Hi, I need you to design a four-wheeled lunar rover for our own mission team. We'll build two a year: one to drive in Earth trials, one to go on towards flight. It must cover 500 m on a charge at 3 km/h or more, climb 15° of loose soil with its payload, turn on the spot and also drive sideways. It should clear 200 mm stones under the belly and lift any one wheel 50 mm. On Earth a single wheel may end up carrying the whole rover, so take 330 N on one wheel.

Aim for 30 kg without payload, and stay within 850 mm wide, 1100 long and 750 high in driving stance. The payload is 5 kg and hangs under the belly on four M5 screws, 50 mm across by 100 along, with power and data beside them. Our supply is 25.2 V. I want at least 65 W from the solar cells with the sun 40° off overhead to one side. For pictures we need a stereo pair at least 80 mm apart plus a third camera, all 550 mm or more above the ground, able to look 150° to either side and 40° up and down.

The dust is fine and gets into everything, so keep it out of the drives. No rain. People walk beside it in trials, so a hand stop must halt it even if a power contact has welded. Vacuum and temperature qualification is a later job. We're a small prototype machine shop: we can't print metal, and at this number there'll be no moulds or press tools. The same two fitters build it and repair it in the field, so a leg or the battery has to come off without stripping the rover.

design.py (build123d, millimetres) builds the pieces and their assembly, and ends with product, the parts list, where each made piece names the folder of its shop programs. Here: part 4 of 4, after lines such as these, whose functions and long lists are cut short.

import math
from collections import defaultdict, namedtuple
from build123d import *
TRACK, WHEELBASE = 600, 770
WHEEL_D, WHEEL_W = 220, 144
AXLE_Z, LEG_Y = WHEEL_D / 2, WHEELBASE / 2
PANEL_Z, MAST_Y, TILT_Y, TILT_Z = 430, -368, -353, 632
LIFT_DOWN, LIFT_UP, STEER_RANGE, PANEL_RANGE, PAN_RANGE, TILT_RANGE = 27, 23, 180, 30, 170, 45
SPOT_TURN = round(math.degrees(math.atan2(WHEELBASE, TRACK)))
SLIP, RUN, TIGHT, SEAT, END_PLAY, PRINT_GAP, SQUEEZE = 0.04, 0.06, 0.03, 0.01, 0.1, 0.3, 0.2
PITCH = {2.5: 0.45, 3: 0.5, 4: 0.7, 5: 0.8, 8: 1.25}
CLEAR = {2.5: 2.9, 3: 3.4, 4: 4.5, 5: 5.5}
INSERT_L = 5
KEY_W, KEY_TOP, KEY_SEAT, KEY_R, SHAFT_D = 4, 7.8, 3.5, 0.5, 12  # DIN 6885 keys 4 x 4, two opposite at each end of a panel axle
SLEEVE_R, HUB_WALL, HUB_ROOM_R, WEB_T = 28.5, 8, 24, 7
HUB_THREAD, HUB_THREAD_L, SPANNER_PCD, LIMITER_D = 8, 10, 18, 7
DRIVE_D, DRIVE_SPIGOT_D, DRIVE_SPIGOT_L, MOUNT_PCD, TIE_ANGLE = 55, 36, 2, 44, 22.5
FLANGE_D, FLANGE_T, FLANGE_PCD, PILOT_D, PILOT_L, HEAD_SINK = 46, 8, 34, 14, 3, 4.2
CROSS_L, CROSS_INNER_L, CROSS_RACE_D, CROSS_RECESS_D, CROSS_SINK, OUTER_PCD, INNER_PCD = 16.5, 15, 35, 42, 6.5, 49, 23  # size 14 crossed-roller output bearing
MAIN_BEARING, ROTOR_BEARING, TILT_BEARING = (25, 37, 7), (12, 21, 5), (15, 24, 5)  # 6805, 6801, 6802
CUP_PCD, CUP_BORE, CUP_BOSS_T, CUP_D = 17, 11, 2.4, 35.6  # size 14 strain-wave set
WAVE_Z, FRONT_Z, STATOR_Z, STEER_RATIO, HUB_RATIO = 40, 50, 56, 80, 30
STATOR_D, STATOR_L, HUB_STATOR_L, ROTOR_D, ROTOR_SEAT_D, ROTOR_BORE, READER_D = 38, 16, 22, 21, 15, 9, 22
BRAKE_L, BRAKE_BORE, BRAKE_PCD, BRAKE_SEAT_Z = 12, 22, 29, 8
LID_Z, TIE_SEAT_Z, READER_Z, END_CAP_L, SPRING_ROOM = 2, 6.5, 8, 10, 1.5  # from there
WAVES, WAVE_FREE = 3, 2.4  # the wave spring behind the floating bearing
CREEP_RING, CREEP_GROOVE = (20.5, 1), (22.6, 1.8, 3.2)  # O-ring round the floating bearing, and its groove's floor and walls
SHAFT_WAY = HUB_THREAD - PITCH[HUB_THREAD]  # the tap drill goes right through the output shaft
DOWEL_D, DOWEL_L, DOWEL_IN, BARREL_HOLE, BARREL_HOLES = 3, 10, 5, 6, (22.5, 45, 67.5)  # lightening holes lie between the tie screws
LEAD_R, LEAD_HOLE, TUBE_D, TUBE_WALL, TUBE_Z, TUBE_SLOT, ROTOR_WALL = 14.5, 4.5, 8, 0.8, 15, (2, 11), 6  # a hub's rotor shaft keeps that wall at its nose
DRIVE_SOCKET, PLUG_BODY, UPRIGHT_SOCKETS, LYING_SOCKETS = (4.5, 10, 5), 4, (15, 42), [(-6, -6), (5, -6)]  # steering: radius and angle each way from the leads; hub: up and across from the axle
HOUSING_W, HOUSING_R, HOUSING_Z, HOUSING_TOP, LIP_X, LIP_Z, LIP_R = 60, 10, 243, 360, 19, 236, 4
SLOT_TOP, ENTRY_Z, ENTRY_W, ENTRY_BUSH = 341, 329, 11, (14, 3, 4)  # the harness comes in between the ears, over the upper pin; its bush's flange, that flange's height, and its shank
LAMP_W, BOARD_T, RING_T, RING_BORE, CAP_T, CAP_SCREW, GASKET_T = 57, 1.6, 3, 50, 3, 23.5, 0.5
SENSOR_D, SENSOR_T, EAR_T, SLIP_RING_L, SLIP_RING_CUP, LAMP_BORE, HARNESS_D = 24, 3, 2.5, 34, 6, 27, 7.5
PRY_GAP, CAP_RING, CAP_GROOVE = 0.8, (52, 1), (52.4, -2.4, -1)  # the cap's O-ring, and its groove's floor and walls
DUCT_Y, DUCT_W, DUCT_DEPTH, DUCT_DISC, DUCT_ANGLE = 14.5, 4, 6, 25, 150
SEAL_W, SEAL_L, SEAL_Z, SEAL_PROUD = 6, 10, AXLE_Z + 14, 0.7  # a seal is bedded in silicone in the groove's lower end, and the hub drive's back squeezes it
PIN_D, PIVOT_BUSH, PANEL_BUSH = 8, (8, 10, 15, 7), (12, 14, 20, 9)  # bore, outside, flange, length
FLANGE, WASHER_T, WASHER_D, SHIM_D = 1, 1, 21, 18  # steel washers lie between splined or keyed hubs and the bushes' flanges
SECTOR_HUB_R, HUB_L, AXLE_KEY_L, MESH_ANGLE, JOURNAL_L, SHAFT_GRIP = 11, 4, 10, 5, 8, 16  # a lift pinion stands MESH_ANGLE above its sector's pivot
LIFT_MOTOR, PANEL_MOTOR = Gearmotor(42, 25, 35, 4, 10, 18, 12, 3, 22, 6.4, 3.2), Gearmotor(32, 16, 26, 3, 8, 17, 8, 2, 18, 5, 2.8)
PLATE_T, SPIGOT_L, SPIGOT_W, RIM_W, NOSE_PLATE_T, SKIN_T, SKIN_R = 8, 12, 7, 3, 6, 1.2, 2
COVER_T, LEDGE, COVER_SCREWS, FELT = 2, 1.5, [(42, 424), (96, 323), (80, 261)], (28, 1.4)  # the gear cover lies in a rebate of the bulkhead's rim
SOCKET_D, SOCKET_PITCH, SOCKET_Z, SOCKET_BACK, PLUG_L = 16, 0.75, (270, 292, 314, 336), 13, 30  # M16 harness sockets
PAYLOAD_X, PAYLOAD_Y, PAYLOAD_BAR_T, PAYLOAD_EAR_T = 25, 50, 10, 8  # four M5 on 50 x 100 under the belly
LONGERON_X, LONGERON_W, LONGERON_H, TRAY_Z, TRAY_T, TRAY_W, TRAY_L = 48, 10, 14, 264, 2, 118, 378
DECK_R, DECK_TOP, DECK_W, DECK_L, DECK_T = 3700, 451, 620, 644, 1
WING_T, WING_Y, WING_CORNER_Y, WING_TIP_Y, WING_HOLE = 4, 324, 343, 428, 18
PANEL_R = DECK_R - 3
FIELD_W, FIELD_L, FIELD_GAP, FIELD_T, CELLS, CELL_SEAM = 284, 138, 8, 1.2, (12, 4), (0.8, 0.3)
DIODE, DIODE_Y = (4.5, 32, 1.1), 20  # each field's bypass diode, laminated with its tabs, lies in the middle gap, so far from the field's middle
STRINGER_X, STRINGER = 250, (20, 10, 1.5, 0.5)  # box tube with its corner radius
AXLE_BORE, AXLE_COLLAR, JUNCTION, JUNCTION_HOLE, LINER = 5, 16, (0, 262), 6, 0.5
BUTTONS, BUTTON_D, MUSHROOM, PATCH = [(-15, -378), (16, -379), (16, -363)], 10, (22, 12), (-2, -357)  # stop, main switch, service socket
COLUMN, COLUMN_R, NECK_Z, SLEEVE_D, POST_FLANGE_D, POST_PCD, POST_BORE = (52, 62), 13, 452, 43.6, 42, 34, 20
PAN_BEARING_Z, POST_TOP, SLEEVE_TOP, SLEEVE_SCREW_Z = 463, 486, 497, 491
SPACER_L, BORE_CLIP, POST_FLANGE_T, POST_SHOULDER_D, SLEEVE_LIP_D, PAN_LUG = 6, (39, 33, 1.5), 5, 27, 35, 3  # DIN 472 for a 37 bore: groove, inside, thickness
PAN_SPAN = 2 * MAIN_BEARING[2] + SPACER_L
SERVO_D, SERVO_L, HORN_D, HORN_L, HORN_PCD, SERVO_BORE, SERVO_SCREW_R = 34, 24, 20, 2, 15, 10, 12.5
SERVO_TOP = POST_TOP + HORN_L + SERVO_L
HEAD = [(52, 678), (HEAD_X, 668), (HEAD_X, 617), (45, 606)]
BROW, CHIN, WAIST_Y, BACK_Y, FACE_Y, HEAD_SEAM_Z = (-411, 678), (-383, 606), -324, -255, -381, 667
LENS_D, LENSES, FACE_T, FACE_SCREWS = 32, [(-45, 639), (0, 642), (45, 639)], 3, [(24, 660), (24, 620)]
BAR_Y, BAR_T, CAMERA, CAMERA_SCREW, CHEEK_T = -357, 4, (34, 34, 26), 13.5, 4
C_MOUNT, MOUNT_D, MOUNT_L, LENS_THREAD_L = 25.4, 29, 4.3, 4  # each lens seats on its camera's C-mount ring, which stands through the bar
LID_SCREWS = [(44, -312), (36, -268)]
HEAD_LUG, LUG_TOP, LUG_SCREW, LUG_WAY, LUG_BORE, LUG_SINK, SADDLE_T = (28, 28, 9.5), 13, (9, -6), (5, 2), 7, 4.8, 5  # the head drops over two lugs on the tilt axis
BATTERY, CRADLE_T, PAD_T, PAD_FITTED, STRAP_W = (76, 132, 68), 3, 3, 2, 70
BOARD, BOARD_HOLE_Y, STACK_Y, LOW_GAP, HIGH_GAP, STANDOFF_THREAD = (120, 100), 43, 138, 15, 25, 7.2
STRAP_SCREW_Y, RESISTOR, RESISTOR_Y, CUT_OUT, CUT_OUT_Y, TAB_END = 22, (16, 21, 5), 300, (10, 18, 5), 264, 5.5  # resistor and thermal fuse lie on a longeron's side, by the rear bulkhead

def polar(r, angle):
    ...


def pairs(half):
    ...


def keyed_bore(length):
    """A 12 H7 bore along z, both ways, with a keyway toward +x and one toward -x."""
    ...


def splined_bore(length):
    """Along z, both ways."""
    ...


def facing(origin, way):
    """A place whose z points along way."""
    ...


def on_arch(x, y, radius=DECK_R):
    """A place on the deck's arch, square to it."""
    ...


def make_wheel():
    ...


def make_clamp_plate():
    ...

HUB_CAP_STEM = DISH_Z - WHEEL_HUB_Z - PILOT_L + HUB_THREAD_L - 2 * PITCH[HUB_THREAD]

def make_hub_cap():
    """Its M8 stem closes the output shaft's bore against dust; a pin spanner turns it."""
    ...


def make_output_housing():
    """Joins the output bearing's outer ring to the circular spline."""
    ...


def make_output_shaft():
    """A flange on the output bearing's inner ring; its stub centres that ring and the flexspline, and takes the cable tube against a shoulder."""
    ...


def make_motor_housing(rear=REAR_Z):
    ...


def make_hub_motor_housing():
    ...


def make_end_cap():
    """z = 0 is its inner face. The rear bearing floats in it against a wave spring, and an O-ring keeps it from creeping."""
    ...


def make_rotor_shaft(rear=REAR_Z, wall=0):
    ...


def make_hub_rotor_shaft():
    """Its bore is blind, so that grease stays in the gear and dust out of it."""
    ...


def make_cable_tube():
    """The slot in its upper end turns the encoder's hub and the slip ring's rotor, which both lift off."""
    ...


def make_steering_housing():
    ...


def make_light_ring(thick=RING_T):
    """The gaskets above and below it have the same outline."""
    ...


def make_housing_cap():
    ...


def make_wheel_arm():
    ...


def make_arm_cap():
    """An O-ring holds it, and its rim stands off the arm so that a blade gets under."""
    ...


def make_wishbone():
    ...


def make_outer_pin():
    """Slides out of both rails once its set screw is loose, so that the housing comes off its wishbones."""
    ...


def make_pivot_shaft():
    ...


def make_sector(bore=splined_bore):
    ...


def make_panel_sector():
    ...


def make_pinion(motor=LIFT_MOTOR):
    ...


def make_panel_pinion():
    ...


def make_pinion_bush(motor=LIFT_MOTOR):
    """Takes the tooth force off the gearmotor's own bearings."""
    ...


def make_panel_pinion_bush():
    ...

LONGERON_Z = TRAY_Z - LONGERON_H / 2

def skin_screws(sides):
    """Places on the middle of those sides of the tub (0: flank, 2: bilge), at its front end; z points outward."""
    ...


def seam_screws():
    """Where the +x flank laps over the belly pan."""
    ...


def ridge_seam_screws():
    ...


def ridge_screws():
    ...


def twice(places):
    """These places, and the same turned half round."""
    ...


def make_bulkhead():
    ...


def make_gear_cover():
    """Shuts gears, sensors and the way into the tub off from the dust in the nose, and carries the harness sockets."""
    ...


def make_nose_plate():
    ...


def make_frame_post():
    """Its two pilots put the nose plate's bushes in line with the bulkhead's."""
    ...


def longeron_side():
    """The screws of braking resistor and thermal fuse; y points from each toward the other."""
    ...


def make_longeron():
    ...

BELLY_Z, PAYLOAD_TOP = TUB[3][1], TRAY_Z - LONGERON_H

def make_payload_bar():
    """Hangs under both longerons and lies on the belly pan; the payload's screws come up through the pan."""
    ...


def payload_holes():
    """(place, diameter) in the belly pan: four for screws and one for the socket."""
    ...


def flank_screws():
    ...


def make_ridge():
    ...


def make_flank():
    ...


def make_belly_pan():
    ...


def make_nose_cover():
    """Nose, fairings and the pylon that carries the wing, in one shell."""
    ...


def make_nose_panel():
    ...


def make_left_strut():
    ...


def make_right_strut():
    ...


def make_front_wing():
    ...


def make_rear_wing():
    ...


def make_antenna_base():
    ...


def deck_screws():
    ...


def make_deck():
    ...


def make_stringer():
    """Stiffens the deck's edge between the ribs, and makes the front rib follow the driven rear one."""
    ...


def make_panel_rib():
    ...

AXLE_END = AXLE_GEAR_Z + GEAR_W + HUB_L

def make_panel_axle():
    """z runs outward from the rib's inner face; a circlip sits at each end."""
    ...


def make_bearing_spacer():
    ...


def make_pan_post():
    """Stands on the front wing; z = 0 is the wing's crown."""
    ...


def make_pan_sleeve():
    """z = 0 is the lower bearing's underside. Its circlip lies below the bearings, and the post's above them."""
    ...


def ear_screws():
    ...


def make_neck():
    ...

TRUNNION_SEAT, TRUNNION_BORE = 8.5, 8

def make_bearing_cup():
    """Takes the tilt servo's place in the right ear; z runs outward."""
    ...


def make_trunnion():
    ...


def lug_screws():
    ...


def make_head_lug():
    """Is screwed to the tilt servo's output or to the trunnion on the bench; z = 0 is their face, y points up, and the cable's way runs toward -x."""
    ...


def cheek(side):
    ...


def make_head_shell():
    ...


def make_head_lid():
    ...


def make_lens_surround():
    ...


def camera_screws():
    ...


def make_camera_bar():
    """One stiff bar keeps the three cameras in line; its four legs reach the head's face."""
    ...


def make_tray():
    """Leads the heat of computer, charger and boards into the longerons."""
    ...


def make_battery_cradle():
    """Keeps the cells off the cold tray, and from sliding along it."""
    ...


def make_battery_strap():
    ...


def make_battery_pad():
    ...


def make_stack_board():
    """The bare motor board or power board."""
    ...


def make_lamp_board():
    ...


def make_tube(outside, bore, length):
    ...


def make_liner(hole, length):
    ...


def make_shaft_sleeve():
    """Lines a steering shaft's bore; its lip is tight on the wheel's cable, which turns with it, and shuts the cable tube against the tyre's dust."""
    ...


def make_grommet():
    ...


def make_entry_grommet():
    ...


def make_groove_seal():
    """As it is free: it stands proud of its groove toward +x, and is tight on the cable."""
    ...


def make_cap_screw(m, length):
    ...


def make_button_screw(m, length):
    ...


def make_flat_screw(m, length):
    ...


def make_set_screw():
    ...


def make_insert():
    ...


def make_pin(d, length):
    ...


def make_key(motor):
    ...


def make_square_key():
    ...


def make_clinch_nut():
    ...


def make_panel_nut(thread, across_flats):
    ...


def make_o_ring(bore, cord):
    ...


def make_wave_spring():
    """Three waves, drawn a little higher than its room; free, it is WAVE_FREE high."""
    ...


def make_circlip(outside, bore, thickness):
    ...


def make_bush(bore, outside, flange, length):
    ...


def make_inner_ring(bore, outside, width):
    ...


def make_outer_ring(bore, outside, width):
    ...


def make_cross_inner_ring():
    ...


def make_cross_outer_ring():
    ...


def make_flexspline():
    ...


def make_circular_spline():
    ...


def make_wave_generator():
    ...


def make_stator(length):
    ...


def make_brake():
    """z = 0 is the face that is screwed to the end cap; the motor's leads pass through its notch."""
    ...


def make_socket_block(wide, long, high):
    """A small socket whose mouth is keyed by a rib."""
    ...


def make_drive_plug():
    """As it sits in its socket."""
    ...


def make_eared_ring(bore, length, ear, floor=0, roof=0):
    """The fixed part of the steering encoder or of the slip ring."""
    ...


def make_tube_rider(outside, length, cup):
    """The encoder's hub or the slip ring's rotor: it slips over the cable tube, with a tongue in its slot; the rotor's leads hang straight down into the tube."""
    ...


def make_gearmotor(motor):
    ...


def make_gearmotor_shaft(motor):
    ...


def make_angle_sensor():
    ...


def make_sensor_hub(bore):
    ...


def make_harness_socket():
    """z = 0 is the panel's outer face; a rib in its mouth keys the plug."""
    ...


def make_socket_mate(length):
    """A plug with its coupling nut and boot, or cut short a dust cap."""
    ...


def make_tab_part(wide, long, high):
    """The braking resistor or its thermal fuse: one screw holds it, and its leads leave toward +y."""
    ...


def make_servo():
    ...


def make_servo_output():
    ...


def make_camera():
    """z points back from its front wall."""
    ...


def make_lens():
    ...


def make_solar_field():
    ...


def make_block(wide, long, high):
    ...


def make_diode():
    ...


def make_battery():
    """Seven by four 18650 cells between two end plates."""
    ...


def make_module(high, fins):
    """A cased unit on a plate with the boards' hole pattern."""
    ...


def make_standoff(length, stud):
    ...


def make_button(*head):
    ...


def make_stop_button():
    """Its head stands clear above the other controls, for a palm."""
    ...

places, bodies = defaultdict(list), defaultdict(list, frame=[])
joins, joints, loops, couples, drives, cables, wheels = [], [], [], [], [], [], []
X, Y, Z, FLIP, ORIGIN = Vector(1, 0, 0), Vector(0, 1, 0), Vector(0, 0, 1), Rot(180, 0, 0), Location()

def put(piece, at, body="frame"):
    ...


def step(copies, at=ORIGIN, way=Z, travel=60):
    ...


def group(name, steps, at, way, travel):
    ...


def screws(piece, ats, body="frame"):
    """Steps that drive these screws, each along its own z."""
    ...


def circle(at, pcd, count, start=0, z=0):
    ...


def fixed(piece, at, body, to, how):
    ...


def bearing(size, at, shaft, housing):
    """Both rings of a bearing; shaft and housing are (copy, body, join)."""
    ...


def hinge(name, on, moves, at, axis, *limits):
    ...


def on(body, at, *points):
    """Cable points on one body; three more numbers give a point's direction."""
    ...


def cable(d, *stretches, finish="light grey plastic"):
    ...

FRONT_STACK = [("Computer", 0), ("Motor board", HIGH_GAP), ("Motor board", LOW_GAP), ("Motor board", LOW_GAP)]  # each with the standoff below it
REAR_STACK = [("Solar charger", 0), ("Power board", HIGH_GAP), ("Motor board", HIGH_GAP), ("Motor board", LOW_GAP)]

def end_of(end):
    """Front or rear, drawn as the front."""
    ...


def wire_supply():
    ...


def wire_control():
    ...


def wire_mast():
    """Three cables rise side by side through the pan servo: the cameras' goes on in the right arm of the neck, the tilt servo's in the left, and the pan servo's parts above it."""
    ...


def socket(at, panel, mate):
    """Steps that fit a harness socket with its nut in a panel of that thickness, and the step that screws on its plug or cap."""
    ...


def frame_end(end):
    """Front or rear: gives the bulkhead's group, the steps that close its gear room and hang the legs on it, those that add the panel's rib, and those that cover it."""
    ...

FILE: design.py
def mast():
    """Gives the steps that build the pan bearing on the front wing, and those that add neck and head."""
    up = lambda z: Pos(0, MAST_Y, z)
    wing, post, sleeve = put("Front wing", ORIGIN), put("Pan post", up(DECK_TOP)), put("Pan sleeve", up(PAN_BEARING_Z), "neck")
    low, high = (bearing(6805, up(z), (post, "frame", "press"), (sleeve, "neck", "glue")) for z in (PAN_BEARING_Z, PAN_BEARING_Z + PAN_SPAN - MAIN_BEARING[2]))
    pan = [put("Head servo", up(POST_TOP), "neck"), put("Servo output", up(POST_TOP))]
    cartridge = [step(sleeve), step(high, way=-Z), step(put("Bearing spacer", up(PAN_BEARING_Z + MAIN_BEARING[2]), "neck"), way=-Z), step(low, way=-Z),
                 step(put("Bore circlip", up(PAN_BEARING_Z - BORE_CLIP[2]), "neck"), way=-Z, travel=20)]
    turret = [step(post), step(fixed("Post sleeve", up(POST_TOP - 4), "frame", post, "press")), *group("pan cartridge", cartridge, ORIGIN, Z, 40),
              step(put("Post circlip", up(PAN_BEARING_Z + PAN_SPAN + 0.05)), travel=20), step(pan), *screws("Cap screw M2.5x8", [p * FLIP for p in circle(up(POST_TOP - 4), HORN_PCD, 3, 90)])]
    on_wing = [step(wing), step(fixed("Wing sleeve", up(DECK_TOP - WING_T), "frame", wing, "press")), *group("pan bearing", turret, ORIGIN, Z, 20), *screws("Cap screw M3x8", [p * FLIP for p in circle(up(DECK_TOP - WING_T), POST_PCD, 4, 45)])]

    left, right, clocked = cheek(1), cheek(-1), Rot(0, 0, 30)
    lugs = {side: put("Head lug", side, "head") for side in (left, right)}
    lug = lambda side: [step(lugs[side], side, -Z, 10), *screws("Cap screw M2.5x8", [p * FLIP for p in circle(side, HORN_PCD, 3, z=-CHEEK_T)], "head")]
    neck, tilt = put("Neck", ORIGIN, "neck"), [put("Head servo", left, "neck"), put("Servo output", left * clocked, "head")]
    cup, trunnion, shell = put("Bearing cup", right * Pos(0, 0, HORN_L), "neck"), put("Trunnion", right * clocked, "head"), put("Head shell", ORIGIN, "head")
    idler = [step(cup), step(bearing(6802, right * Pos(0, 0, TRUNNION_SEAT), (trunnion, "head", "press"), (cup, "neck", "glue")), right, -Z), step(trunnion, right, -Z),
             step(fixed("Trunnion sleeve", right, "head", trunnion, "press"), right, -Z), *lug(right),
             step(fixed("Lug sleeve", right * Pos(0, 0, -LUG_WAY[1]), "head", lugs[right], "press"), right, -Z, 12)]
    inserts = [fixed("Insert", Pos(x, y, HEAD_SEAM_Z), "head", shell, "press") for x, y in pairs(LID_SCREWS)]
    optics = [step(put("Camera bar", Pos(0, BAR_Y), "head")), step([put("Camera", Plane((x, BAR_Y + BAR_T, z), x_dir=X, z_dir=Y).location, "head") for x, z in LENSES], way=Y),
              *screws("Flat screw M3x8", [facing((x, BAR_Y, z), -Y) for x, z in camera_screws()], "head"),
              step([put("Lens", facing((x, BAR_Y + BAR_T - MOUNT_L, z), -Y), "head") for x, z in LENSES], way=-Y)]
    later = [
        *group("neck", [step(neck), *group("tilt drive", [step(tilt), *lug(left)], left, -Z, 40), *group("idler", idler, right, -Z, 40), *screws("Cap screw M3x8", ear_screws(), "neck")], ORIGIN, Z, 80),
        *screws("Cap screw M3x10", circle(up(SERVO_TOP + 5), 2 * SERVO_SCREW_R, 2), "neck"), *screws("Flat screw M3x12", [facing((0, MAST_Y + COLUMN[1] / 2, SLEEVE_SCREW_Z), Y)], "neck"),
        *group("head shell", [step(shell), step(inserts, travel=10)], ORIGIN, Z, 90),
        *screws("Cap screw M3x10", [side * at * Pos(0, 0, SADDLE_T) for side in (left, right) for at in lug_screws()], "head"),
        *group("cameras", optics, ORIGIN, Z, 80), step(put("Lens surround", Pos(0, FACE_Y), "head"), way=-Y),
        *screws("Face screw M3x12", [facing((x, FACE_Y - FACE_T, z), -Y) for x, z in pairs(FACE_SCREWS)], "head"),
        step(put("Head lid", ORIGIN, "head")), *screws("Flat screw M3x16", [Pos(x, y, HEAD[0][1]) for x, y in pairs(LID_SCREWS)], "head")]
    hinge("head pan", "frame", "neck", up(POST_TOP), (0, 0, 1), PAN_RANGE)
    hinge("head tilt", "neck", "head", Pos(0, TILT_Y, TILT_Z), (1, 0, 0), TILT_RANGE)
    drives.extend({"joint": joint, "by": servo, "rated": 1.2, "peak": 2.5, "speed": 30} for joint, servo in (("head pan", pan), ("head tilt", tilt)))
    return on_wing, later


def stack(end, tiers):
    """A cased unit on the tray, and boards on standoffs above it; the motor boards face their own end."""
    steps, z, y = [], TRAY_Z + TRAY_T, end * STACK_Y
    posts = lambda: [Pos(x, y + t * BOARD_HOLE_Y, z) for x in (-LONGERON_X, LONGERON_X) for t in (-1, 1)]
    for piece, gap in tiers:
        if gap:
            steps.append(step([put(f"Standoff {gap}", p) for p in posts()], travel=12))
        steps.append(step(put(piece, Pos(0, y, z + gap) * (end_of(end) if piece == "Motor board" else ORIGIN))))
        z += gap + BOARD_T
    return steps + screws("Button screw M3x6", posts())


def clinched(piece, seam, way, more=()):
    """A sheet goes on with its nuts pressed in from behind."""
    sheet = put(piece, ORIGIN)
    nuts = [step(fixed("Clinch nut", at * Pos(0, 0, -2 * SKIN_T) * FLIP, "frame", sheet, "press"), at, -Z, 5) for at in twice(seam)]
    return group(piece.lower(), [step(sheet), *nuts, *more], ORIGIN, way, 60)


def tub():
    """Gives the steps that build the tub, and those that put in the battery from the side of its plug and close the flanks."""
    top, (fitting, cap) = TRAY_Z + TRAY_T, socket(payload_holes()[-1][0], SKIN_T, "Socket cap")
    cells, battery, (resistor, cut_out) = top + CRADLE_T, put("Battery", Pos(0, 0, top + CRADLE_T)), (Pos(LONGERON_X, 0, LONGERON_Z) * at for at in longeron_side())
    ears = [Pos(x, y, PAYLOAD_TOP - PAYLOAD_EAR_T) * FLIP for x, y in pairs([(LONGERON_X, -PAYLOAD_Y), (LONGERON_X, PAYLOAD_Y)])]
    build = [
        step([put("Payload bar", Pos(0, s * PAYLOAD_Y)) for s in (-1, 1)], way=-Z, travel=20), *screws("Flat screw M4x16", ears), step(put("Tray", Pos(0, 0, TRAY_Z))),
        step([put("Braking resistor", resistor), put("Thermal fuse", cut_out)], way=X), *screws("Cap screw M3x12", [resistor * Pos(0, 0, RESISTOR[2]), cut_out * Pos(0, 0, CUT_OUT[2])]),
        step(put("Battery cradle", Pos(0, 0, top))),
        *stack(-1, FRONT_STACK), *stack(1, REAR_STACK), *clinched("Belly pan", seam_screws(), -Z, [*fitting, cap]), *clinched("Ridge", ridge_seam_screws(), Z),
        *screws("Button screw M3x8", twice(skin_screws((2,)) + ridge_screws()))]
    pad = fixed("Battery pad", Pos(0, 0, cells + BATTERY[2]), "frame", battery, "glue")
    close = [{"group": "battery", "steps": [step(battery), step(pad), step(put("Battery strap", Pos(0, 0, cells)), travel=90)]}, {"put": ["@battery"], "path": [[0, 0, 26], [-200, 0, 0]]},
             *screws("Cap screw M4x16", [Pos(x, t * STRAP_SCREW_Y, cells + SKIN_T) for x in (-LONGERON_X, LONGERON_X) for t in (-1, 1)]),
             *(step(put("Flank", at), at, X, 100) for at in twice([ORIGIN])),
             *screws("Button screw M3x8", twice(flank_screws())), *screws("Button screw M3x6", twice(seam_screws() + ridge_seam_screws()))]
    return build, close


def panel():
    deck = put("Deck", ORIGIN, "panel")
    fields = [fixed("Solar field", Rot(0, 0, turn) * Pos(0, (k - 1.5) * (FIELD_L + FIELD_GAP)), "panel", deck, "glue") for turn in (0, 180) for k in range(4)]
    box = fixed("Junction box", on_arch(*JUNCTION, PANEL_R - 0.02) * FLIP, "panel", deck, "glue")
    cells = lambda x, y: on("panel", on_arch(x, y, PANEL_R + DECK_T + FIELD_T / 2), (0, 0, 0))
    rows, edge = [(k - 1.5) * (FIELD_L + FIELD_GAP) for k in range(4)], FIELD_GAP / 2 + 1
    reach, diodes = FIELD_L / 2 - 3, []
    cable(1, cells(-edge, rows[0] - reach), cells(edge, rows[0] - reach), finish="tin")  # insulated ribbons put the eight fields in series
    for s in (-1, 1):
        for y in rows:  # a diode across both ends of each field leads the string's current past it while it is shaded
            middle = y + s * DIODE_Y
            diodes.append(fixed("Bypass diode", on_arch(0, middle, PANEL_R + DECK_T), "panel", deck, "glue"))
            for t in (-1, 1):
                foot, lane = middle + t * DIODE[1] / 2, s * (edge - 2)
                cable(0.6, cells(s * 1.5, foot), cells(lane, foot + t * 4), cells(lane, foot + t * 7), cells(lane, y + t * (reach - 8)), cells(s * edge, y + t * reach), finish="tin")
        for a, b in zip(rows, rows[1:]):
            cable(1, cells(s * FIELD_W / 2, (a + b) / 2 - edge), cells(s * FIELD_W / 2, (a + b) / 2 + edge), finish="tin")
        cable(1, cells(s * edge, JUNCTION[1]), cells(s * 1.5, JUNCTION[1]), on("panel", on_arch(s, JUNCTION[1], PANEL_R - 1), (0, 0, 0, 0, 0, -1)), finish="red plastic" if s > 0 else "black rubber")
    stringers = [fixed("Stringer", on_arch(s * STRINGER_X, 0, PANEL_R - STRINGER[1] / 2 - SLIP), "panel", deck, "glue") for s in (-1, 1)]
    hinge("panel", "frame", "panel", Pos(0, 0, PANEL_Z), (0, 1, 0), PANEL_RANGE)
    return [*group("solar panel", [step(deck), step(fields, travel=20), step(diodes, travel=10), step([box, *stringers], way=-Z, travel=20)], ORIGIN, Z, 40), *screws("Button screw M3x8", deck_screws(), "panel")]


def assembly_order():
    longerons = step([put("Longeron", Pos(x, 0, z)) for x, z in pairs([(LONGERON_X, LONGERON_Z)])])
    front, rear = frame_end(-1), frame_end(1)
    build, close = tub()
    wire_supply()
    wire_control()
    wire_mast()
    return [longerons, *front[0], *rear[0], *build, *front[1], *rear[1], *close, *front[2], *rear[2], *panel(), *front[3], *rear[3]]


def copies(piece, shape):
    return [at * shape for at in places[piece]]


if __name__ == "__main__":
    order = assembly_order()
    assembly = Compound(children=[
        *copies("Wheel", make_wheel()),  # Wheel
        *copies("Clamp plate", make_clamp_plate()),  # Clamp plate
        *copies("Hub cap", make_hub_cap()),  # Hub cap
        *copies("Wheel arm", make_wheel_arm()),  # Wheel arm
        *copies("Arm cap", make_arm_cap()),  # Arm cap
        *copies("Steering housing", make_steering_housing()),  # Steering housing
        *copies("Light ring", make_light_ring()),  # Light ring
        *copies("Housing cap", make_housing_cap()),  # Housing cap
        *copies("Lamp board", make_lamp_board()),  # Lamp board
        *copies("Cable tube", make_cable_tube()),  # Cable tube
        *copies("Output housing", make_output_housing()),  # Output housing
        *copies("Output shaft", make_output_shaft()),  # Output shaft
        *copies("Bearing spacer", make_bearing_spacer()),  # Bearing spacer
        *copies("Motor housing", make_motor_housing()),  # Motor housing
        *copies("Hub motor housing", make_hub_motor_housing()),  # Hub motor housing
        *copies("End cap", make_end_cap()),  # End cap
        *copies("Rotor shaft", make_rotor_shaft()),  # Rotor shaft
        *copies("Hub rotor shaft", make_hub_rotor_shaft()),  # Hub rotor shaft
        *copies("Wishbone", make_wishbone()),  # Wishbone
        *copies("Pivot shaft", make_pivot_shaft()),  # Pivot shaft
        *copies("Sector", make_sector()),  # Sector
        *copies("Panel sector", make_panel_sector()),  # Panel sector
        *copies("Pinion", make_pinion()),  # Pinion
        *copies("Panel pinion", make_panel_pinion()),  # Panel pinion
        *copies("Pinion bush", make_pinion_bush()),  # Pinion bush
        *copies("Panel pinion bush", make_panel_pinion_bush()),  # Panel pinion bush
        *copies("Bulkhead", make_bulkhead()),  # Bulkhead
        *copies("Gear cover", make_gear_cover()),  # Gear cover
        *copies("Nose plate", make_nose_plate()),  # Nose plate
        *copies("Frame post", make_frame_post()),  # Frame post
        *copies("Longeron", make_longeron()),  # Longeron
        *copies("Payload bar", make_payload_bar()),  # Payload bar
        *copies("Ridge", make_ridge()),  # Ridge
        *copies("Flank", make_flank()),  # Flank
        *copies("Belly pan", make_belly_pan()),  # Belly pan
        *copies("Nose cover", make_nose_cover()),  # Nose cover
        *copies("Nose panel", make_nose_panel()),  # Nose panel
        *copies("Left strut", make_left_strut()),  # Left strut
        *copies("Right strut", make_right_strut()),  # Right strut
        *copies("Front wing", make_front_wing()),  # Front wing
        *copies("Rear wing", make_rear_wing()),  # Rear wing
        *copies("Antenna base", make_antenna_base()),  # Antenna base
        *copies("Deck", make_deck()),  # Deck
        *copies("Stringer", make_stringer()),  # Stringer
        *copies("Panel rib", make_panel_rib()),  # Panel rib
        *copies("Panel axle", make_panel_axle()),  # Panel axle
        *copies("Pan post", make_pan_post()),  # Pan post
        *copies("Pan sleeve", make_pan_sleeve()),  # Pan sleeve
        *copies("Neck", make_neck()),  # Neck
        *copies("Bearing cup", make_bearing_cup()),  # Bearing cup
        *copies("Trunnion", make_trunnion()),  # Trunnion
        *copies("Head lug", make_head_lug()),  # Head lug
        *copies("Head shell", make_head_shell()),  # Head shell
        *copies("Head lid", make_head_lid()),  # Head lid
        *copies("Lens surround", make_lens_surround()),  # Lens surround
        *copies("Camera bar", make_camera_bar()),  # Camera bar
        *copies("Tray", make_tray()),  # Tray
        *copies("Battery cradle", make_battery_cradle()),  # Battery cradle
        *copies("Battery strap", make_battery_strap()),  # Battery strap
        *copies("Battery pad", make_battery_pad()),  # Battery pad
        *copies("Motor board", make_stack_board()),  # Motor board
        *copies("Power board", make_stack_board()),  # Power board
        *copies("Inner ring 6805", make_inner_ring(*MAIN_BEARING)),  # Inner ring 6805
        *copies("Outer ring 6805", make_outer_ring(*MAIN_BEARING)),  # Outer ring 6805
        *copies("Inner ring 6801", make_inner_ring(*ROTOR_BEARING)),  # Inner ring 6801
        *copies("Outer ring 6801", make_outer_ring(*ROTOR_BEARING)),  # Outer ring 6801
        *copies("Inner ring 6802", make_inner_ring(*TILT_BEARING)),  # Inner ring 6802
        *copies("Outer ring 6802", make_outer_ring(*TILT_BEARING)),  # Outer ring 6802
        *copies("Crossed-roller inner ring", make_cross_inner_ring()),  # Crossed-roller inner ring
        *copies("Crossed-roller outer ring", make_cross_outer_ring()),  # Crossed-roller outer ring
        *copies("Wave spring", make_wave_spring()),  # Wave spring
        *copies("Cap O-ring", make_o_ring(*CAP_RING)),  # Cap O-ring
        *copies("Bearing O-ring", make_o_ring(*CREEP_RING)),  # Bearing O-ring
        *copies("Felt ring", make_tube(FELT[0], 2 * (SECTOR_HUB_R - SQUEEZE), FELT[1])),  # Felt ring
        *copies("Housing gasket", make_light_ring(GASKET_T)),  # Housing gasket
        *copies("Limiter sleeve", make_tube(LIMITER_D, CLEAR[4], HUB_WALL)),  # Limiter sleeve
        *copies("Bore circlip", make_circlip(*BORE_CLIP)),  # Bore circlip
        *copies("Shaft circlip", make_circlip(14.8, 11.5, 1)),  # Shaft circlip
        *copies("Post circlip", make_circlip(28.6, 23.9, 1.2)),  # Post circlip
        *copies("Flexspline", make_flexspline()),  # Flexspline
        *copies("Circular spline", make_circular_spline()),  # Circular spline
        *copies("Wave generator", make_wave_generator()),  # Wave generator
        *copies("Hub flexspline", make_flexspline()),  # Hub flexspline
        *copies("Hub circular spline", make_circular_spline()),  # Hub circular spline
        *copies("Hub wave generator", make_wave_generator()),  # Hub wave generator
        *copies("Stator", make_stator(STATOR_L)),  # Stator
        *copies("Rotor", make_tube(ROTOR_D, ROTOR_SEAT_D, STATOR_L - 4)),  # Rotor
        *copies("Hub stator", make_stator(HUB_STATOR_L)),  # Hub stator
        *copies("Hub rotor", make_tube(ROTOR_D, ROTOR_SEAT_D, HUB_STATOR_L - 4)),  # Hub rotor
        *copies("Brake", make_brake()),  # Brake
        *copies("Brake hub", make_tube(BRAKE_BORE - 0.4, ROTOR_SEAT_D, BRAKE_L - 2)),  # Brake hub
        *copies("Encoder magnet", make_tube(16, ROTOR_BEARING[0] + RUN, 2)),  # Encoder magnet
        *copies("Encoder reader", make_tube(READER_D - 2 * RUN, 13, BOARD_T)),  # Encoder reader
        *copies("Hub encoder magnet", make_tube(16, ROTOR_BEARING[0] + RUN, 2)),  # Hub encoder magnet
        *copies("Hub encoder reader", make_tube(READER_D - 2 * RUN, 0, END_CAP_L + DRIVE_SPIGOT_L - READER_Z)),  # Hub encoder reader
        *copies("Drive plug", make_drive_plug()),  # Drive plug
        *copies("Drive socket", make_socket_block(*DRIVE_SOCKET)),  # Drive socket
        *copies("Steering encoder", make_eared_ring(16.5, SENSOR_T, SENSOR_T, floor=0.5)),  # Steering encoder
        *copies("Steering encoder hub", make_tube_rider(16, SENSOR_T - 0.8, SENSOR_T - 0.8)),  # Steering encoder hub
        *copies("Slip ring", make_eared_ring(13, SLIP_RING_L, EAR_T, roof=2)),  # Slip ring
        *copies("Slip ring rotor", make_tube_rider(12.6, SLIP_RING_L - 2.3, SLIP_RING_CUP)),  # Slip ring rotor
        *copies("Pivot bush", make_bush(*PIVOT_BUSH)),  # Pivot bush
        *copies("Panel bush", make_bush(*PANEL_BUSH)),  # Panel bush
        *copies("Thrust washer", make_tube(WASHER_D, PIN_D, WASHER_T)),  # Thrust washer
        *copies("Thrust shim", make_tube(SHIM_D, SHAFT_D, WASHER_T)),  # Thrust shim
        *copies("Outer pin", make_outer_pin()),  # Outer pin
        *copies("Dowel", make_pin(DOWEL_D, DOWEL_L)),  # Dowel
        *copies("Short key", make_square_key()),  # Short key
        *copies("Pinion key", make_key(LIFT_MOTOR)),  # Pinion key
        *copies("Panel pinion key", make_key(PANEL_MOTOR)),  # Panel pinion key
        *copies("Gearmotor", make_gearmotor(LIFT_MOTOR)),  # Gearmotor
        *copies("Gearmotor shaft", make_gearmotor_shaft(LIFT_MOTOR)),  # Gearmotor shaft
        *copies("Panel gearmotor", make_gearmotor(PANEL_MOTOR)),  # Panel gearmotor
        *copies("Panel gearmotor shaft", make_gearmotor_shaft(PANEL_MOTOR)),  # Panel gearmotor shaft
        *copies("Angle sensor", make_angle_sensor()),  # Angle sensor
        *copies("Sensor hub", make_sensor_hub(splined_bore)),  # Sensor hub
        *copies("Panel sensor", make_angle_sensor()),  # Panel sensor
        *copies("Panel sensor hub", make_sensor_hub(keyed_bore)),  # Panel sensor hub
        *copies("Head servo", make_servo()),  # Head servo
        *copies("Servo output", make_servo_output()),  # Servo output
        *copies("Camera", make_camera()),  # Camera
        *copies("Lens", make_lens()),  # Lens
        *copies("Solar field", make_solar_field()),  # Solar field
        *copies("Bypass diode", make_diode()),  # Bypass diode
        *copies("Junction box", make_block(20, 30, 6)),  # Junction box
        *copies("Battery", make_battery()),  # Battery
        *copies("Solar charger", make_module(18, 9)),  # Solar charger
        *copies("Computer", make_module(24, 11)),  # Computer
        *copies("Patch antenna", make_block(18, 18, 2.5)),  # Patch antenna
        *copies("Stop button", make_stop_button()),  # Stop button
        *copies("Main switch", make_button()),  # Main switch
        *copies("Service socket", make_button()),  # Service socket
        *copies("Harness socket", make_harness_socket()),  # Harness socket
        *copies("Harness plug", make_socket_mate(PLUG_L)),  # Harness plug
        *copies("Socket cap", make_socket_mate(12)),  # Socket cap
        *copies("Socket nut", make_panel_nut(SOCKET_D, 18)),  # Socket nut
        *copies("Braking resistor", make_tab_part(*RESISTOR)),  # Braking resistor
        *copies("Thermal fuse", make_tab_part(*CUT_OUT)),  # Thermal fuse
        *copies("Lead sleeve", make_liner(LEAD_HOLE, END_CAP_L + DRIVE_SPIGOT_L)),  # Lead sleeve
        *copies("Shaft sleeve", make_shaft_sleeve()),  # Shaft sleeve
        *copies("Lug sleeve", make_liner(LUG_BORE, LUG_WAY[1])),  # Lug sleeve
        *copies("Axle sleeve", make_liner(AXLE_BORE, AXLE_END + 6)),  # Axle sleeve
        *copies("Wing sleeve", make_liner(WING_HOLE, WING_T)),  # Wing sleeve
        *copies("Post sleeve", make_liner(SERVO_BORE, 4)),  # Post sleeve
        *copies("Trunnion sleeve", make_liner(TRUNNION_BORE, TRUNNION_SEAT + TILT_BEARING[2])),  # Trunnion sleeve
        *copies("Grommet", make_grommet()),  # Grommet
        *copies("Entry grommet", make_entry_grommet()),  # Entry grommet
        *copies("Groove seal", make_groove_seal()),  # Groove seal
        *copies("Panel nut", make_panel_nut(BUTTON_D, 13)),  # Panel nut
        *copies("Clinch nut", make_clinch_nut()),  # Clinch nut
        *copies("Standoff 15", make_standoff(LOW_GAP, 6)),  # Standoff 15
        *copies("Standoff 25", make_standoff(HIGH_GAP, 8)),  # Standoff 25
        *copies("Insert", make_insert()),  # Insert
        *copies("Set screw M4x5", make_set_screw()),  # Set screw M4x5
        *copies("Button screw M3x6", make_button_screw(3, 6)),  # Button screw M3x6
        *copies("Button screw M3x8", make_button_screw(3, 8)),  # Button screw M3x8

        *copies("Button screw M3x10", make_button_screw(3, 10)),  # Button screw M3x10
        *copies("Cap screw M2.5x8", make_cap_screw(2.5, 8)),  # Cap screw M2.5x8
        *copies("Cap screw M2.5x12", make_cap_screw(2.5, 12)),  # Cap screw M2.5x12
        *copies("Cap screw M3x8", make_cap_screw(3, 8)),  # Cap screw M3x8
        *copies("Cap screw M3x10", make_cap_screw(3, 10)),  # Cap screw M3x10
        *copies("Cap screw M3x12", make_cap_screw(3, 12)),  # Cap screw M3x12
        *copies("Cap screw M3x16", make_cap_screw(3, 16)),  # Cap screw M3x16
        *copies("Cap screw M3x45", make_cap_screw(3, 45)),  # Cap screw M3x45
        *copies("Cap screw M3x65", make_cap_screw(3, 65)),  # Cap screw M3x65
        *copies("Cap screw M4x10", make_cap_screw(4, 10)),  # Cap screw M4x10
        *copies("Cap screw M4x12", make_cap_screw(4, 12)),  # Cap screw M4x12
        *copies("Cap screw M4x14", make_cap_screw(4, 14)),  # Cap screw M4x14
        *copies("Cap screw M4x16", make_cap_screw(4, 16)),  # Cap screw M4x16
        *copies("Cap screw M5x16", make_cap_screw(5, 16)),  # Cap screw M5x16
        *copies("Cap screw M5x18", make_cap_screw(5, 18)),  # Cap screw M5x18
        *copies("Face screw M3x12", make_cap_screw(3, 12)),  # Face screw M3x12
        *copies("Flat screw M3x8", make_flat_screw(3, 8)),  # Flat screw M3x8
        *copies("Flat screw M3x10", make_flat_screw(3, 10)),  # Flat screw M3x10
        *copies("Flat screw M3x12", make_flat_screw(3, 12)),  # Flat screw M3x12
        *copies("Flat screw M3x14", make_flat_screw(3, 14)),  # Flat screw M3x14
        *copies("Flat screw M3x16", make_flat_screw(3, 16)),  # Flat screw M3x16
        *copies("Flat screw M4x12", make_flat_screw(4, 12)),  # Flat screw M4x12
        *copies("Flat screw M4x16", make_flat_screw(4, 16)),  # Flat screw M4x16
        *copies("Flat screw M5x20", make_flat_screw(5, 20)),  # Flat screw M5x20
    ])

    BAR, SHEET, STEEL, GEAR = "aluminium 6061-T6", "aluminium 5052-H32", "stainless steel 303", "alloy steel 42CrMo4"
    WHITE, LIGHT, SILVER, BARE = "#e9ebee paint", "#d3d6db paint", "#aeb2b9 paint", "aluminium"
    STANDARD = {"Cap": "ISO4762", "Face": "ISO4762", "Flat": "ISO10642", "Button": "ISO7380", "Set": "ISO4026"}
    WAVE_SET, HUB_WAVE_SET = (f"strain wave reducer component set, size 14, {ratio}:1" for ratio in (STEER_RATIO, HUB_RATIO))
    FRAMELESS, HUB_FRAMELESS = "frameless brushless motor 38 x 16, 24 V 70 W, 0.1 N m, 7500 rpm", "frameless brushless motor 38 x 22, 24 V 70 W, 0.24 N m, 3800 rpm"
    CROSSED = "sealed and preloaded crossed-roller bearing 11 x 55 x 16.5 with mounting holes, 6 kN static, 41 N m running"
    BRAKE = "spring-applied power-off brake 38 x 12, 24 V 4 W, 0.25 N m"
    RING_ENCODER, HUB_ENCODER = (f"magnetic ring encoder with {kind} reader and open-collector Hall outputs, 5 V" for kind in ("hollow", "closed, potted"))
    STEER_ENCODER = "absolute hollow-shaft encoder 24 mm, 5 V, analogue output"
    SLIP_RING = "capsule slip ring 24 x 34 with axial rotor leads, 3 ways of 8 A and 7 of 1 A"
    GEARMOTOR = "brushless planetary gear motor 42 mm, 24 V 30 W, 936:1, 15 N m and 22.5 briefly, with keyed shaft, encoder and power-off brake"
    PANEL_GEARMOTOR = "brushless planetary gear motor 32 mm, 24 V 20 W, 913:1, 8 N m, with keyed shaft, encoder and power-off brake"
    ANGLE_SENSOR, PANEL_SENSOR = (f"absolute hollow-shaft angle sensor, 5 V, analogue output, {bore} bore" for bore in ("splined 16", "keyed 12"))
    SERVO = "hollow-shaft brushless servo actuator 34 mm, bore 10, 24 V 8 W, 100:1, with 5 V absolute encoder and flying lead"

    def made(folder, material, finish, *threads):
        return {"folder": folder, "material": material, "finish": finish, **({"threads": threads} if threads else {})}

    def unit(name, material, finish, grams, threads=(), **more):
        return {"bought": name, "material": material, "finish": finish, "grams": grams, **({"threads": list(threads)} if threads else {}), **more}

    def thread(d, xy, z0, z1, male=False, pitch=None):
        return {"male": male, "d": d, "pitch": pitch or PITCH[d], "from": [*xy, z0], "to": [*xy, z1]}

    def standoff(length, stud):
        return unit(f"hexagon standoff M3 x {length}, male-female", "brass", "nickel", 0.2 * length + 0.5, [thread(3, (0, 0), 0, -stud, True), thread(3, (0, 0), length, length - STANDOFF_THREAD)])

    def ring_of(m, pcd, count, start, z0, z1):
        return [thread(m, polar(pcd / 2, start + 360 * k / count), z0, z1) for k in range(count)]

    def mate(name, grams):
        return unit(name, "brass", "nickel", grams, [thread(SOCKET_D, (0, 0), 3, 10, pitch=SOCKET_PITCH)])

    def button(name, finish):
        return unit(name, "plastic", finish, 6, [thread(BUTTON_D, (0, 0), 0, -8, True, 1)])

    product = {
        "name": "Four-wheeled solar lunar rover",
        "yearly": 2,
        "pieces": {
            "Wheel": made("wheel", "PA12", SILVER), "Clamp plate": made("clamp_plate", SHEET, BARE),
            "Hub cap": made("hub_cap", BAR, BARE, thread(HUB_THREAD, (0, 0), -HUB_CAP_STEM, -6, True)), "Wheel arm": made("wheel_arm", BAR, WHITE),
            "Arm cap": made("arm_cap", BAR, BARE), "Steering housing": made("steering_housing", BAR, WHITE),
            "Light ring": made("light_ring", "acrylic", "#ff3048 plastic"), "Housing cap": made("housing_cap", SHEET, BARE),
            "Lamp board": made("lamp_board", "FR4", "green plastic"), "Cable tube": made("cable_tube", "stainless steel 304", "stainless steel"),
            "Output housing": made("output_housing", BAR, BARE), "Output shaft": made("output_shaft", "aluminium 7075-T6", BARE, thread(HUB_THREAD, (0, 0), -PILOT_L, HUB_THREAD_L - PILOT_L)),
            "Bearing spacer": made("bearing_spacer", BAR, BARE), "Hub motor housing": made("hub_motor_housing", BAR, BARE),
            "Motor housing": made("motor_housing", BAR, BARE), "End cap": made("end_cap", BAR, BARE),
            "Rotor shaft": made("rotor_shaft", STEEL, "stainless steel"), "Wishbone": made("wishbone", BAR, WHITE),
            "Pivot shaft": made("pivot_shaft", GEAR, "steel"), "Sector": made("sector", GEAR, "steel"),
            "Pinion": made("pinion", GEAR, "steel"), "Pinion bush": made("pinion_bush", "phosphor bronze", "bronze"),
            "Hub rotor shaft": made("hub_rotor_shaft", STEEL, "stainless steel"), "Panel sector": made("panel_sector", GEAR, "steel"),
            "Panel pinion": made("panel_pinion", GEAR, "steel"), "Panel pinion bush": made("panel_pinion_bush", "phosphor bronze", "bronze"),
            "Gear cover": made("gear_cover", "PA12", "white plastic"), "Payload bar": made("payload_bar", BAR, BARE), "Head lug": made("head_lug", BAR, BARE),
            "Bulkhead": made("bulkhead", BAR, BARE), "Nose plate": made("nose_plate", SHEET, BARE),
            "Frame post": made("frame_post", BAR, BARE), "Longeron": made("longeron", BAR, BARE),
            "Ridge": made("ridge", SHEET, WHITE), "Flank": made("flank", SHEET, WHITE),
            "Belly pan": made("belly_pan", SHEET, WHITE), "Nose cover": made("nose_cover", "PA12", LIGHT),
            "Nose panel": made("nose_panel", "PA12", "white paint"), "Left strut": made("left_strut", "PA12", LIGHT),
            "Right strut": made("right_strut", "PA12", LIGHT), "Front wing": made("front_wing", SHEET, BARE),
            "Rear wing": made("rear_wing", SHEET, BARE), "Antenna base": made("antenna_base", SHEET, BARE),
            "Deck": made("deck", SHEET, BARE), "Stringer": made("stringer", BAR, BARE),
            "Panel rib": made("panel_rib", BAR, BARE), "Panel axle": made("panel_axle", GEAR, "steel"),
            "Pan post": made("pan_post", BAR, BARE), "Pan sleeve": made("pan_sleeve", BAR, BARE),
            "Neck": made("neck", "PA12", LIGHT), "Bearing cup": made("bearing_cup", BAR, BARE),
            "Trunnion": made("trunnion", BAR, BARE), "Head shell": made("head_shell", "PA12", WHITE),
            "Head lid": made("head_lid", "PA12", WHITE), "Lens surround": made("lens_surround", SHEET, LIGHT),
            "Camera bar": made("camera_bar", BAR, BARE), "Tray": made("tray", SHEET, BARE),
            "Battery cradle": made("battery_cradle", "PA12", "white plastic"), "Battery strap": made("battery_strap", SHEET, BARE),
            "Battery pad": made("battery_pad", "foam", "black foam"), "Motor board": made("motor_board", "FR4", "green plastic"),
            "Power board": made("power_board", "FR4", "green plastic"),
            **{f"{ring} ring {size}": {"bought": f"BEARING {size}"} for ring in ("Inner", "Outer") for size in (6805, 6801, 6802)},
            **{name: {"bought": f"{STANDARD[name.split()[0]]} {name.split()[2]}", **({"finish": "blackened steel"} if "Face" in name else {})} for name in places if " screw " in name},
            "Insert": {"bought": f"INSERT M3x{INSERT_L}"}, "Clinch nut": {"bought": "CLINCH M3"}, "Outer pin": made("outer_pin", GEAR, "steel"),
            "Dowel": {"bought": f"ISO2338 {DOWEL_D}x{DOWEL_L}"},
            **{name: unit("O-ring {} x {}".format(*size), "silicone", "black rubber", grams) for name, size, grams in (("Cap O-ring", CAP_RING, 0.2), ("Bearing O-ring", CREEP_RING, 0.1))},
            "Crossed-roller inner ring": unit(CROSSED, "steel", "steel", 50, ring_of(4, INNER_PCD, 6, 30, 0, 8) + ring_of(3, CUP_PCD, 6, 0, CROSS_INNER_L, CROSS_INNER_L - 7)),
            "Crossed-roller outer ring": unit(CROSSED, "steel", "steel", 80),
            "Wave spring": unit(f"wave spring washer 17.4 x 20.6 x 0.25 for a 6801, {WAVES} waves, {WAVE_FREE} high, 20 N", "spring steel", "steel", 0.2, flexible=True),
            "Housing gasket": unit(f"silicone sponge gasket {HOUSING_W} x {HOUSING_W} x 0.8 with a {RING_BORE} bore, pressed to {GASKET_T}", "silicone", "white rubber", 0.6),
            "Felt ring": unit("felt sealing ring 21.6 x 28 x 1.4", "felt", "white felt", 0.1), "Limiter sleeve": unit("knurled compression limiter for M4, 7 x 8", "aluminium", "aluminium", 0.5),
            "Bore circlip": unit("circlip DIN 472 37 x 1.5", "spring steel", "blackened steel", 3.5, flexible=True),
            "Shaft circlip": unit("circlip DIN 471 12 x 1", "spring steel", "blackened steel", 0.5, flexible=True),
            "Post circlip": unit("circlip DIN 471 25 x 1.2", "spring steel", "blackened steel", 1.9, flexible=True),
            "Flexspline": unit(WAVE_SET, "steel", "steel", 16), "Circular spline": unit(WAVE_SET, "steel", "blackened steel", 42), "Wave generator": unit(WAVE_SET, "steel", "steel", 32),
            "Hub flexspline": unit(HUB_WAVE_SET, "steel", "steel", 16), "Hub circular spline": unit(HUB_WAVE_SET, "steel", "blackened steel", 42), "Hub wave generator": unit(HUB_WAVE_SET, "steel", "steel", 32),
            "Stator": unit(FRAMELESS, "steel", "copper", 48), "Rotor": unit(FRAMELESS, "steel", "nickel", 14),
            "Hub stator": unit(HUB_FRAMELESS, "steel", "copper", 70), "Hub rotor": unit(HUB_FRAMELESS, "steel", "nickel", 21),
            "Brake": unit(BRAKE, "steel", "blackened steel", 50, ring_of(2.5, BRAKE_PCD, 2, 90, 0, -5)), "Brake hub": unit(BRAKE, "steel", "steel", 12),
            "Drive socket": unit("keyed miniature socket, five ways of 8 A", "plastic", "white plastic", 0.5),
            "Drive plug": unit("keyed miniature plug, five removable crimp contacts of 8 A", "plastic", "white plastic", 0.5),
            "Hub encoder magnet": unit(HUB_ENCODER, "steel", "black plastic", 1.5), "Hub encoder reader": unit(HUB_ENCODER, "plastic", "black plastic", 3),
            "Encoder magnet": unit(RING_ENCODER, "steel", "black plastic", 1.5), "Encoder reader": unit(RING_ENCODER, "FR4", "green plastic", 2),
            "Steering encoder": unit(STEER_ENCODER, "plastic", "black plastic", 4), "Steering encoder hub": unit(STEER_ENCODER, "steel", "steel", 3),
            "Slip ring": unit(SLIP_RING, "plastic", "black plastic", 17), "Slip ring rotor": unit(SLIP_RING, "brass", "brass", 8),
            "Pivot bush": unit("flanged dry polymer bush 8 x 10 x 7", "acetal (POM)", "dark grey plastic", 0.5), "Panel bush": unit("flanged dry polymer bush 12 x 14 x 9", "acetal (POM)", "dark grey plastic", 0.8),
            "Thrust washer": unit("hardened thrust washer AS 0821, 8 x 21 x 1", "steel", "steel", 2.3), "Thrust shim": unit("shim ring DIN 988 12 x 18 x 1", "steel", "steel", 1.1),
            "Short key": unit(f"parallel key DIN 6885 B 4 x 4 x {AXLE_KEY_L}", "steel", "steel", 1.2),
            **{name: unit(f"parallel key DIN 6885 A {m.key_w} x {m.key_w} x {m.key_l}", "steel", "steel", grams) for name, m, grams in (("Pinion key", LIFT_MOTOR, 1.5), ("Panel pinion key", PANEL_MOTOR, 0.6))},
            "Gearmotor": unit(GEARMOTOR, "steel", "blackened steel", 680, ring_of(LIFT_MOTOR.screw, LIFT_MOTOR.pcd, 4, 45, 0, -10)), "Gearmotor shaft": unit(GEARMOTOR, "steel", "steel", 26),
            "Panel gearmotor": unit(PANEL_GEARMOTOR, "steel", "blackened steel", 420, ring_of(PANEL_MOTOR.screw, PANEL_MOTOR.pcd, 4, 45, 0, -10)), "Panel gearmotor shaft": unit(PANEL_GEARMOTOR, "steel", "steel", 16),
            "Angle sensor": unit(ANGLE_SENSOR, "plastic", "black plastic", 6), "Sensor hub": unit(ANGLE_SENSOR, "steel", "steel", 18),
            "Panel sensor": unit(PANEL_SENSOR, "plastic", "black plastic", 6), "Panel sensor hub": unit(PANEL_SENSOR, "steel", "steel", 22),
            "Head servo": unit(SERVO, "aluminium", "black paint", 75, [thread(3, (s * SERVO_SCREW_R, 0), HORN_L + SERVO_L, HORN_L + SERVO_L - 7) for s in (-1, 1)]),
            "Servo output": unit(SERVO, "steel", "steel", 20, ring_of(2.5, HORN_PCD, 3, 90, 0, 6)),
            "Camera": unit("4K C-mount camera, 5 V 2 W", "aluminium", "black paint", 55,
                           [thread(C_MOUNT, (0, 0), -MOUNT_L, LENS_THREAD_L + 2 - MOUNT_L, pitch=0.794), *(thread(3, xy, 0, 6) for xy in pairs([(CAMERA_SCREW, CAMERA_SCREW), (CAMERA_SCREW, -CAMERA_SCREW)]))]),
            "Lens": unit("C-mount lens", "glass", "#06070c plastic", 40, [thread(C_MOUNT, (0, 0), 0, -LENS_THREAD_L, True, 0.794)]),
            "Solar field": unit(f"laminated solar cell field {FIELD_W} x {FIELD_L}, 5 V 10 W", "plastic", "#17141f plastic", 75),
            "Junction box": unit("solar junction box with blocking diode", "plastic", "black plastic", 8), "Bypass diode": unit("laminated Schottky bypass diode with ribbon tabs, 45 V 10 A", "plastic", "black plastic", 0.3),
            "Battery": unit("lithium-ion battery 7S4P 25.2 V 12 Ah with protection board and thermistor", "plastic", "#2f7d4f plastic", 1500),
            "Solar charger": unit("peak-power-tracking buck-boost solar charger 29.4 V 100 W", "aluminium", "blue paint", 220),
            "Computer": unit("computer with programmable logic, inertial sensor and radio, 5 V 8 W", "aluminium", "black paint", 380),
            "Patch antenna": unit("patch antenna 2.4 GHz, 50 ohm", "plastic", "white plastic", 4),
            "Stop button": button("latching mushroom stop switch M10, 30 V 3 A", "red plastic"), "Main switch": button("latching push switch M10, 30 V 5 A", "yellow plastic"),
            "Service socket": button("service socket M10, four pins", "black plastic"), "Panel nut": unit("panel nut M10 x 1, 13 across flats", "brass", "nickel", 1.7, [thread(BUTTON_D, (0, 0), 0, -3, pitch=1)]),
            "Harness socket": unit("keyed panel socket M16 with mixed power, signal and coaxial contacts, 8 A", "brass", "nickel", 12,
                                   [thread(SOCKET_D, (0, 0), z0, z1, True, SOCKET_PITCH) for z0, z1 in ((0, -8), (2, 10))]),
            "Harness plug": mate("keyed cable plug M16 with strain relief, 8 A", 16), "Socket cap": mate("dust cap M16", 6),
            "Socket nut": unit("panel nut M16 x 0.75, 18 across flats", "brass", "nickel", 2, [thread(SOCKET_D, (0, 0), 0, -3, pitch=SOCKET_PITCH)]),
            "Braking resistor": unit("power resistor TO-247, 10 ohm 100 W", "plastic", "black plastic", 6), "Thermal fuse": unit("thermal fuse 121 C, 10 A, in a screw-on case", "plastic", "white plastic", 2),
            **{f"{name} sleeve": unit(f"silicone cable sleeve for a {d} hole", "silicone", "white rubber", grams)
               for name, d, grams in (("Lead", LEAD_HOLE, 0.1), ("Lug", LUG_BORE, 0.03), ("Axle", AXLE_BORE, 0.4), ("Wing", WING_HOLE, 0.15),
                                      ("Post", SERVO_BORE, 0.07), ("Trunnion", TRUNNION_BORE, 0.2))},
            "Shaft sleeve": unit(f"silicone cable sleeve for a {SHAFT_WAY} hole, with a sealing lip for a {DUCT_W} cable", "silicone", "white rubber", 0.3),
            "Grommet": unit(f"cable grommet for a {PANEL_MOTOR.pilot} hole", "silicone", "black rubber", 2), "Entry grommet": unit(f"split cable bush {HARNESS_D} for a {ENTRY_W} hole", "silicone", "black rubber", 0.6),
            "Groove seal": unit(f"split square cable seal {SEAL_W} x {DUCT_DEPTH} x {SEAL_L} for a {DUCT_W} cable", "silicone", "black rubber", 0.3),
            "Standoff 15": standoff(LOW_GAP, 6), "Standoff 25": standoff(HIGH_GAP, 8),
        },
        # Supply: the battery gives 25.2 V and 25 A through a 25 A fuse; the solar fields charge it through the tracking charger and a 5 A fuse.
        # Motor rail: 25.2 V, 20 A, from the power board's relay, which closes once a resistor has charged the rail. Each motor board has an outlet, a 10 A fuse and a 1.5 mm2 lead of its own.
        #   A bridge draws its motor's power, not its phase current: a wheel at rated torque and full speed 3.2 A, a leg 6 A, all five boards 20 A at the computer's limit.
        #   A chopper turns braking energy into heat, also with the relay open: on at 31.0 V and off at 30.5 V, within 0.2 V by its own reference, so always above the charger's 29.4 V.
        #   Its resistor lies 215 from the cells, where the rear bulkhead takes the heat; a thermal fuse beside it opens the circuit if the chopper sticks.
        # Logic rail: 25.2 V, 2.5 A on a 5 A fuse, through the main switch; it feeds the motor boards' controllers along the bus, and a 5 V 3 A converter for computer and cameras.
        # Run rail: 25.2 V, 2 A at most on a 3 A blade fuse of its own and 3 A contacts, through the stop button and the computer's watchdog. It holds the relay, wakes every bridge and feeds every brake,
        #   so a stop shuts the bridges off and closes all nine brakes even if the relay has welded; the computer reads the motor rail back.
        # Payload rail: 25.2 V, from the logic rail through a 2 A fuse, with the bus, at the socket in the belly.
        # Motor boards: each has a crystal for the bus and three bridges of 8 A peak that measure their phase currents, and to each bridge a rotor input, an angle input and a switched output.
        #   Sensor rail: 5 V, 1 A on each board, for all encoders and angle sensors; rotor lines are pulled up to 3.3 V, and angle lines divided down to it.
        #   One board a leg: wheel with encoder and brake; steering with encoder, absolute encoder and lamp; lift with encoder, angle sensor and brake.
        #   The top board in front: head pan and tilt with their encoders; panel with encoder, angle sensor and brake.
        # Each leg, the cameras, the head servos, the solar deck and the switch plate unplug at a socket in a gear cover.
        #   Their crimped contacts, 1.6 across, pass the bores one by one and then latch into the plug's housing; a release tool takes them out again.
        # A leg's harness has 23 cores, six of 0.5 mm2 for the phases: both motors with their encoders, the brake, the steering encoder and the lamp; the wheel's ten go on through the slip ring.
        # Each head servo has a cable of 11 cores, 0.05 mm2 for its 0.4 A; with the cameras' they take 6.9 of the pan joint's 9 bore, and twist over 140 of free length.
        # Stop button and main switch go to the power board; cameras, antenna and service socket to the computer, where the bus starts; it ends in 120 ohm on the power board.
        # Each leg harness slides in a loose loop under its upper wishbone's bridge, each wheel cable sits tight in its arm's groove, and ties and the boards' plugs are left out
        "cables": cables,
        # The output bearings' seals, the arm caps' O-rings, the housing caps' gaskets, the seals in the arms' grooves, the lips in the steering shafts' sleeves and the gear covers' felt rings keep out dust; nothing is sealed against water.
        "tools": [{"on": "Payload bar-1", "at": [0, 0, BELLY_Z], "payload_kg": 5}],  # it has no arm; its payload hangs under the belly
        "bodies": bodies, "joins": joins, "joints": joints, "loops": loops, "couples": couples, "drives": drives, "order": order,
        "rolls": {"along": [0, -1, 0], "wheels": wheels},
        "show": [
            {"light": True, "seconds": 0.2},
            {"move": {"roll": 350, "head pan": 50, "head tilt": 25}, "seconds": 1.5},
            {"move": {"front left lift": LIFT_UP, "head pan": 0}, "seconds": 0.6},
            {"move": {"front left lift": 0, "front right lift": LIFT_UP, "head pan": -50}, "seconds": 0.6},
            {"move": {"front right lift": 0, "rear left lift": LIFT_UP, "head tilt": -20}, "seconds": 0.6},
            {"move": {"rear left lift": 0, "rear right lift": LIFT_UP, "head pan": 0}, "seconds": 0.6},
            {"move": {"rear right lift": 0, "panel": PANEL_RANGE, "head tilt": 0}, "seconds": 0.8},
            {"move": {"front left steering": -SPOT_TURN, "front right steering": SPOT_TURN, "rear left steering": SPOT_TURN, "rear right steering": -SPOT_TURN}, "seconds": 0.8},
            {"move": {"panel": 0, **{f"{end} {side} steering": 0 for end in ("front", "rear") for side in ("left", "right")}}, "seconds": 0.9},
        ],
        "spec": {"grams": 30000, "size": [TRACK + WHEEL_W, WHEELBASE + WHEEL_D, HEAD[0][1]], "volts": 25.2,
                 "loads": [{"on": "Wheel-1", "newtons": 330, "way": [0, 0, 1], "at": [-TRACK / 2, -LEG_Y, 0]}]},
    }
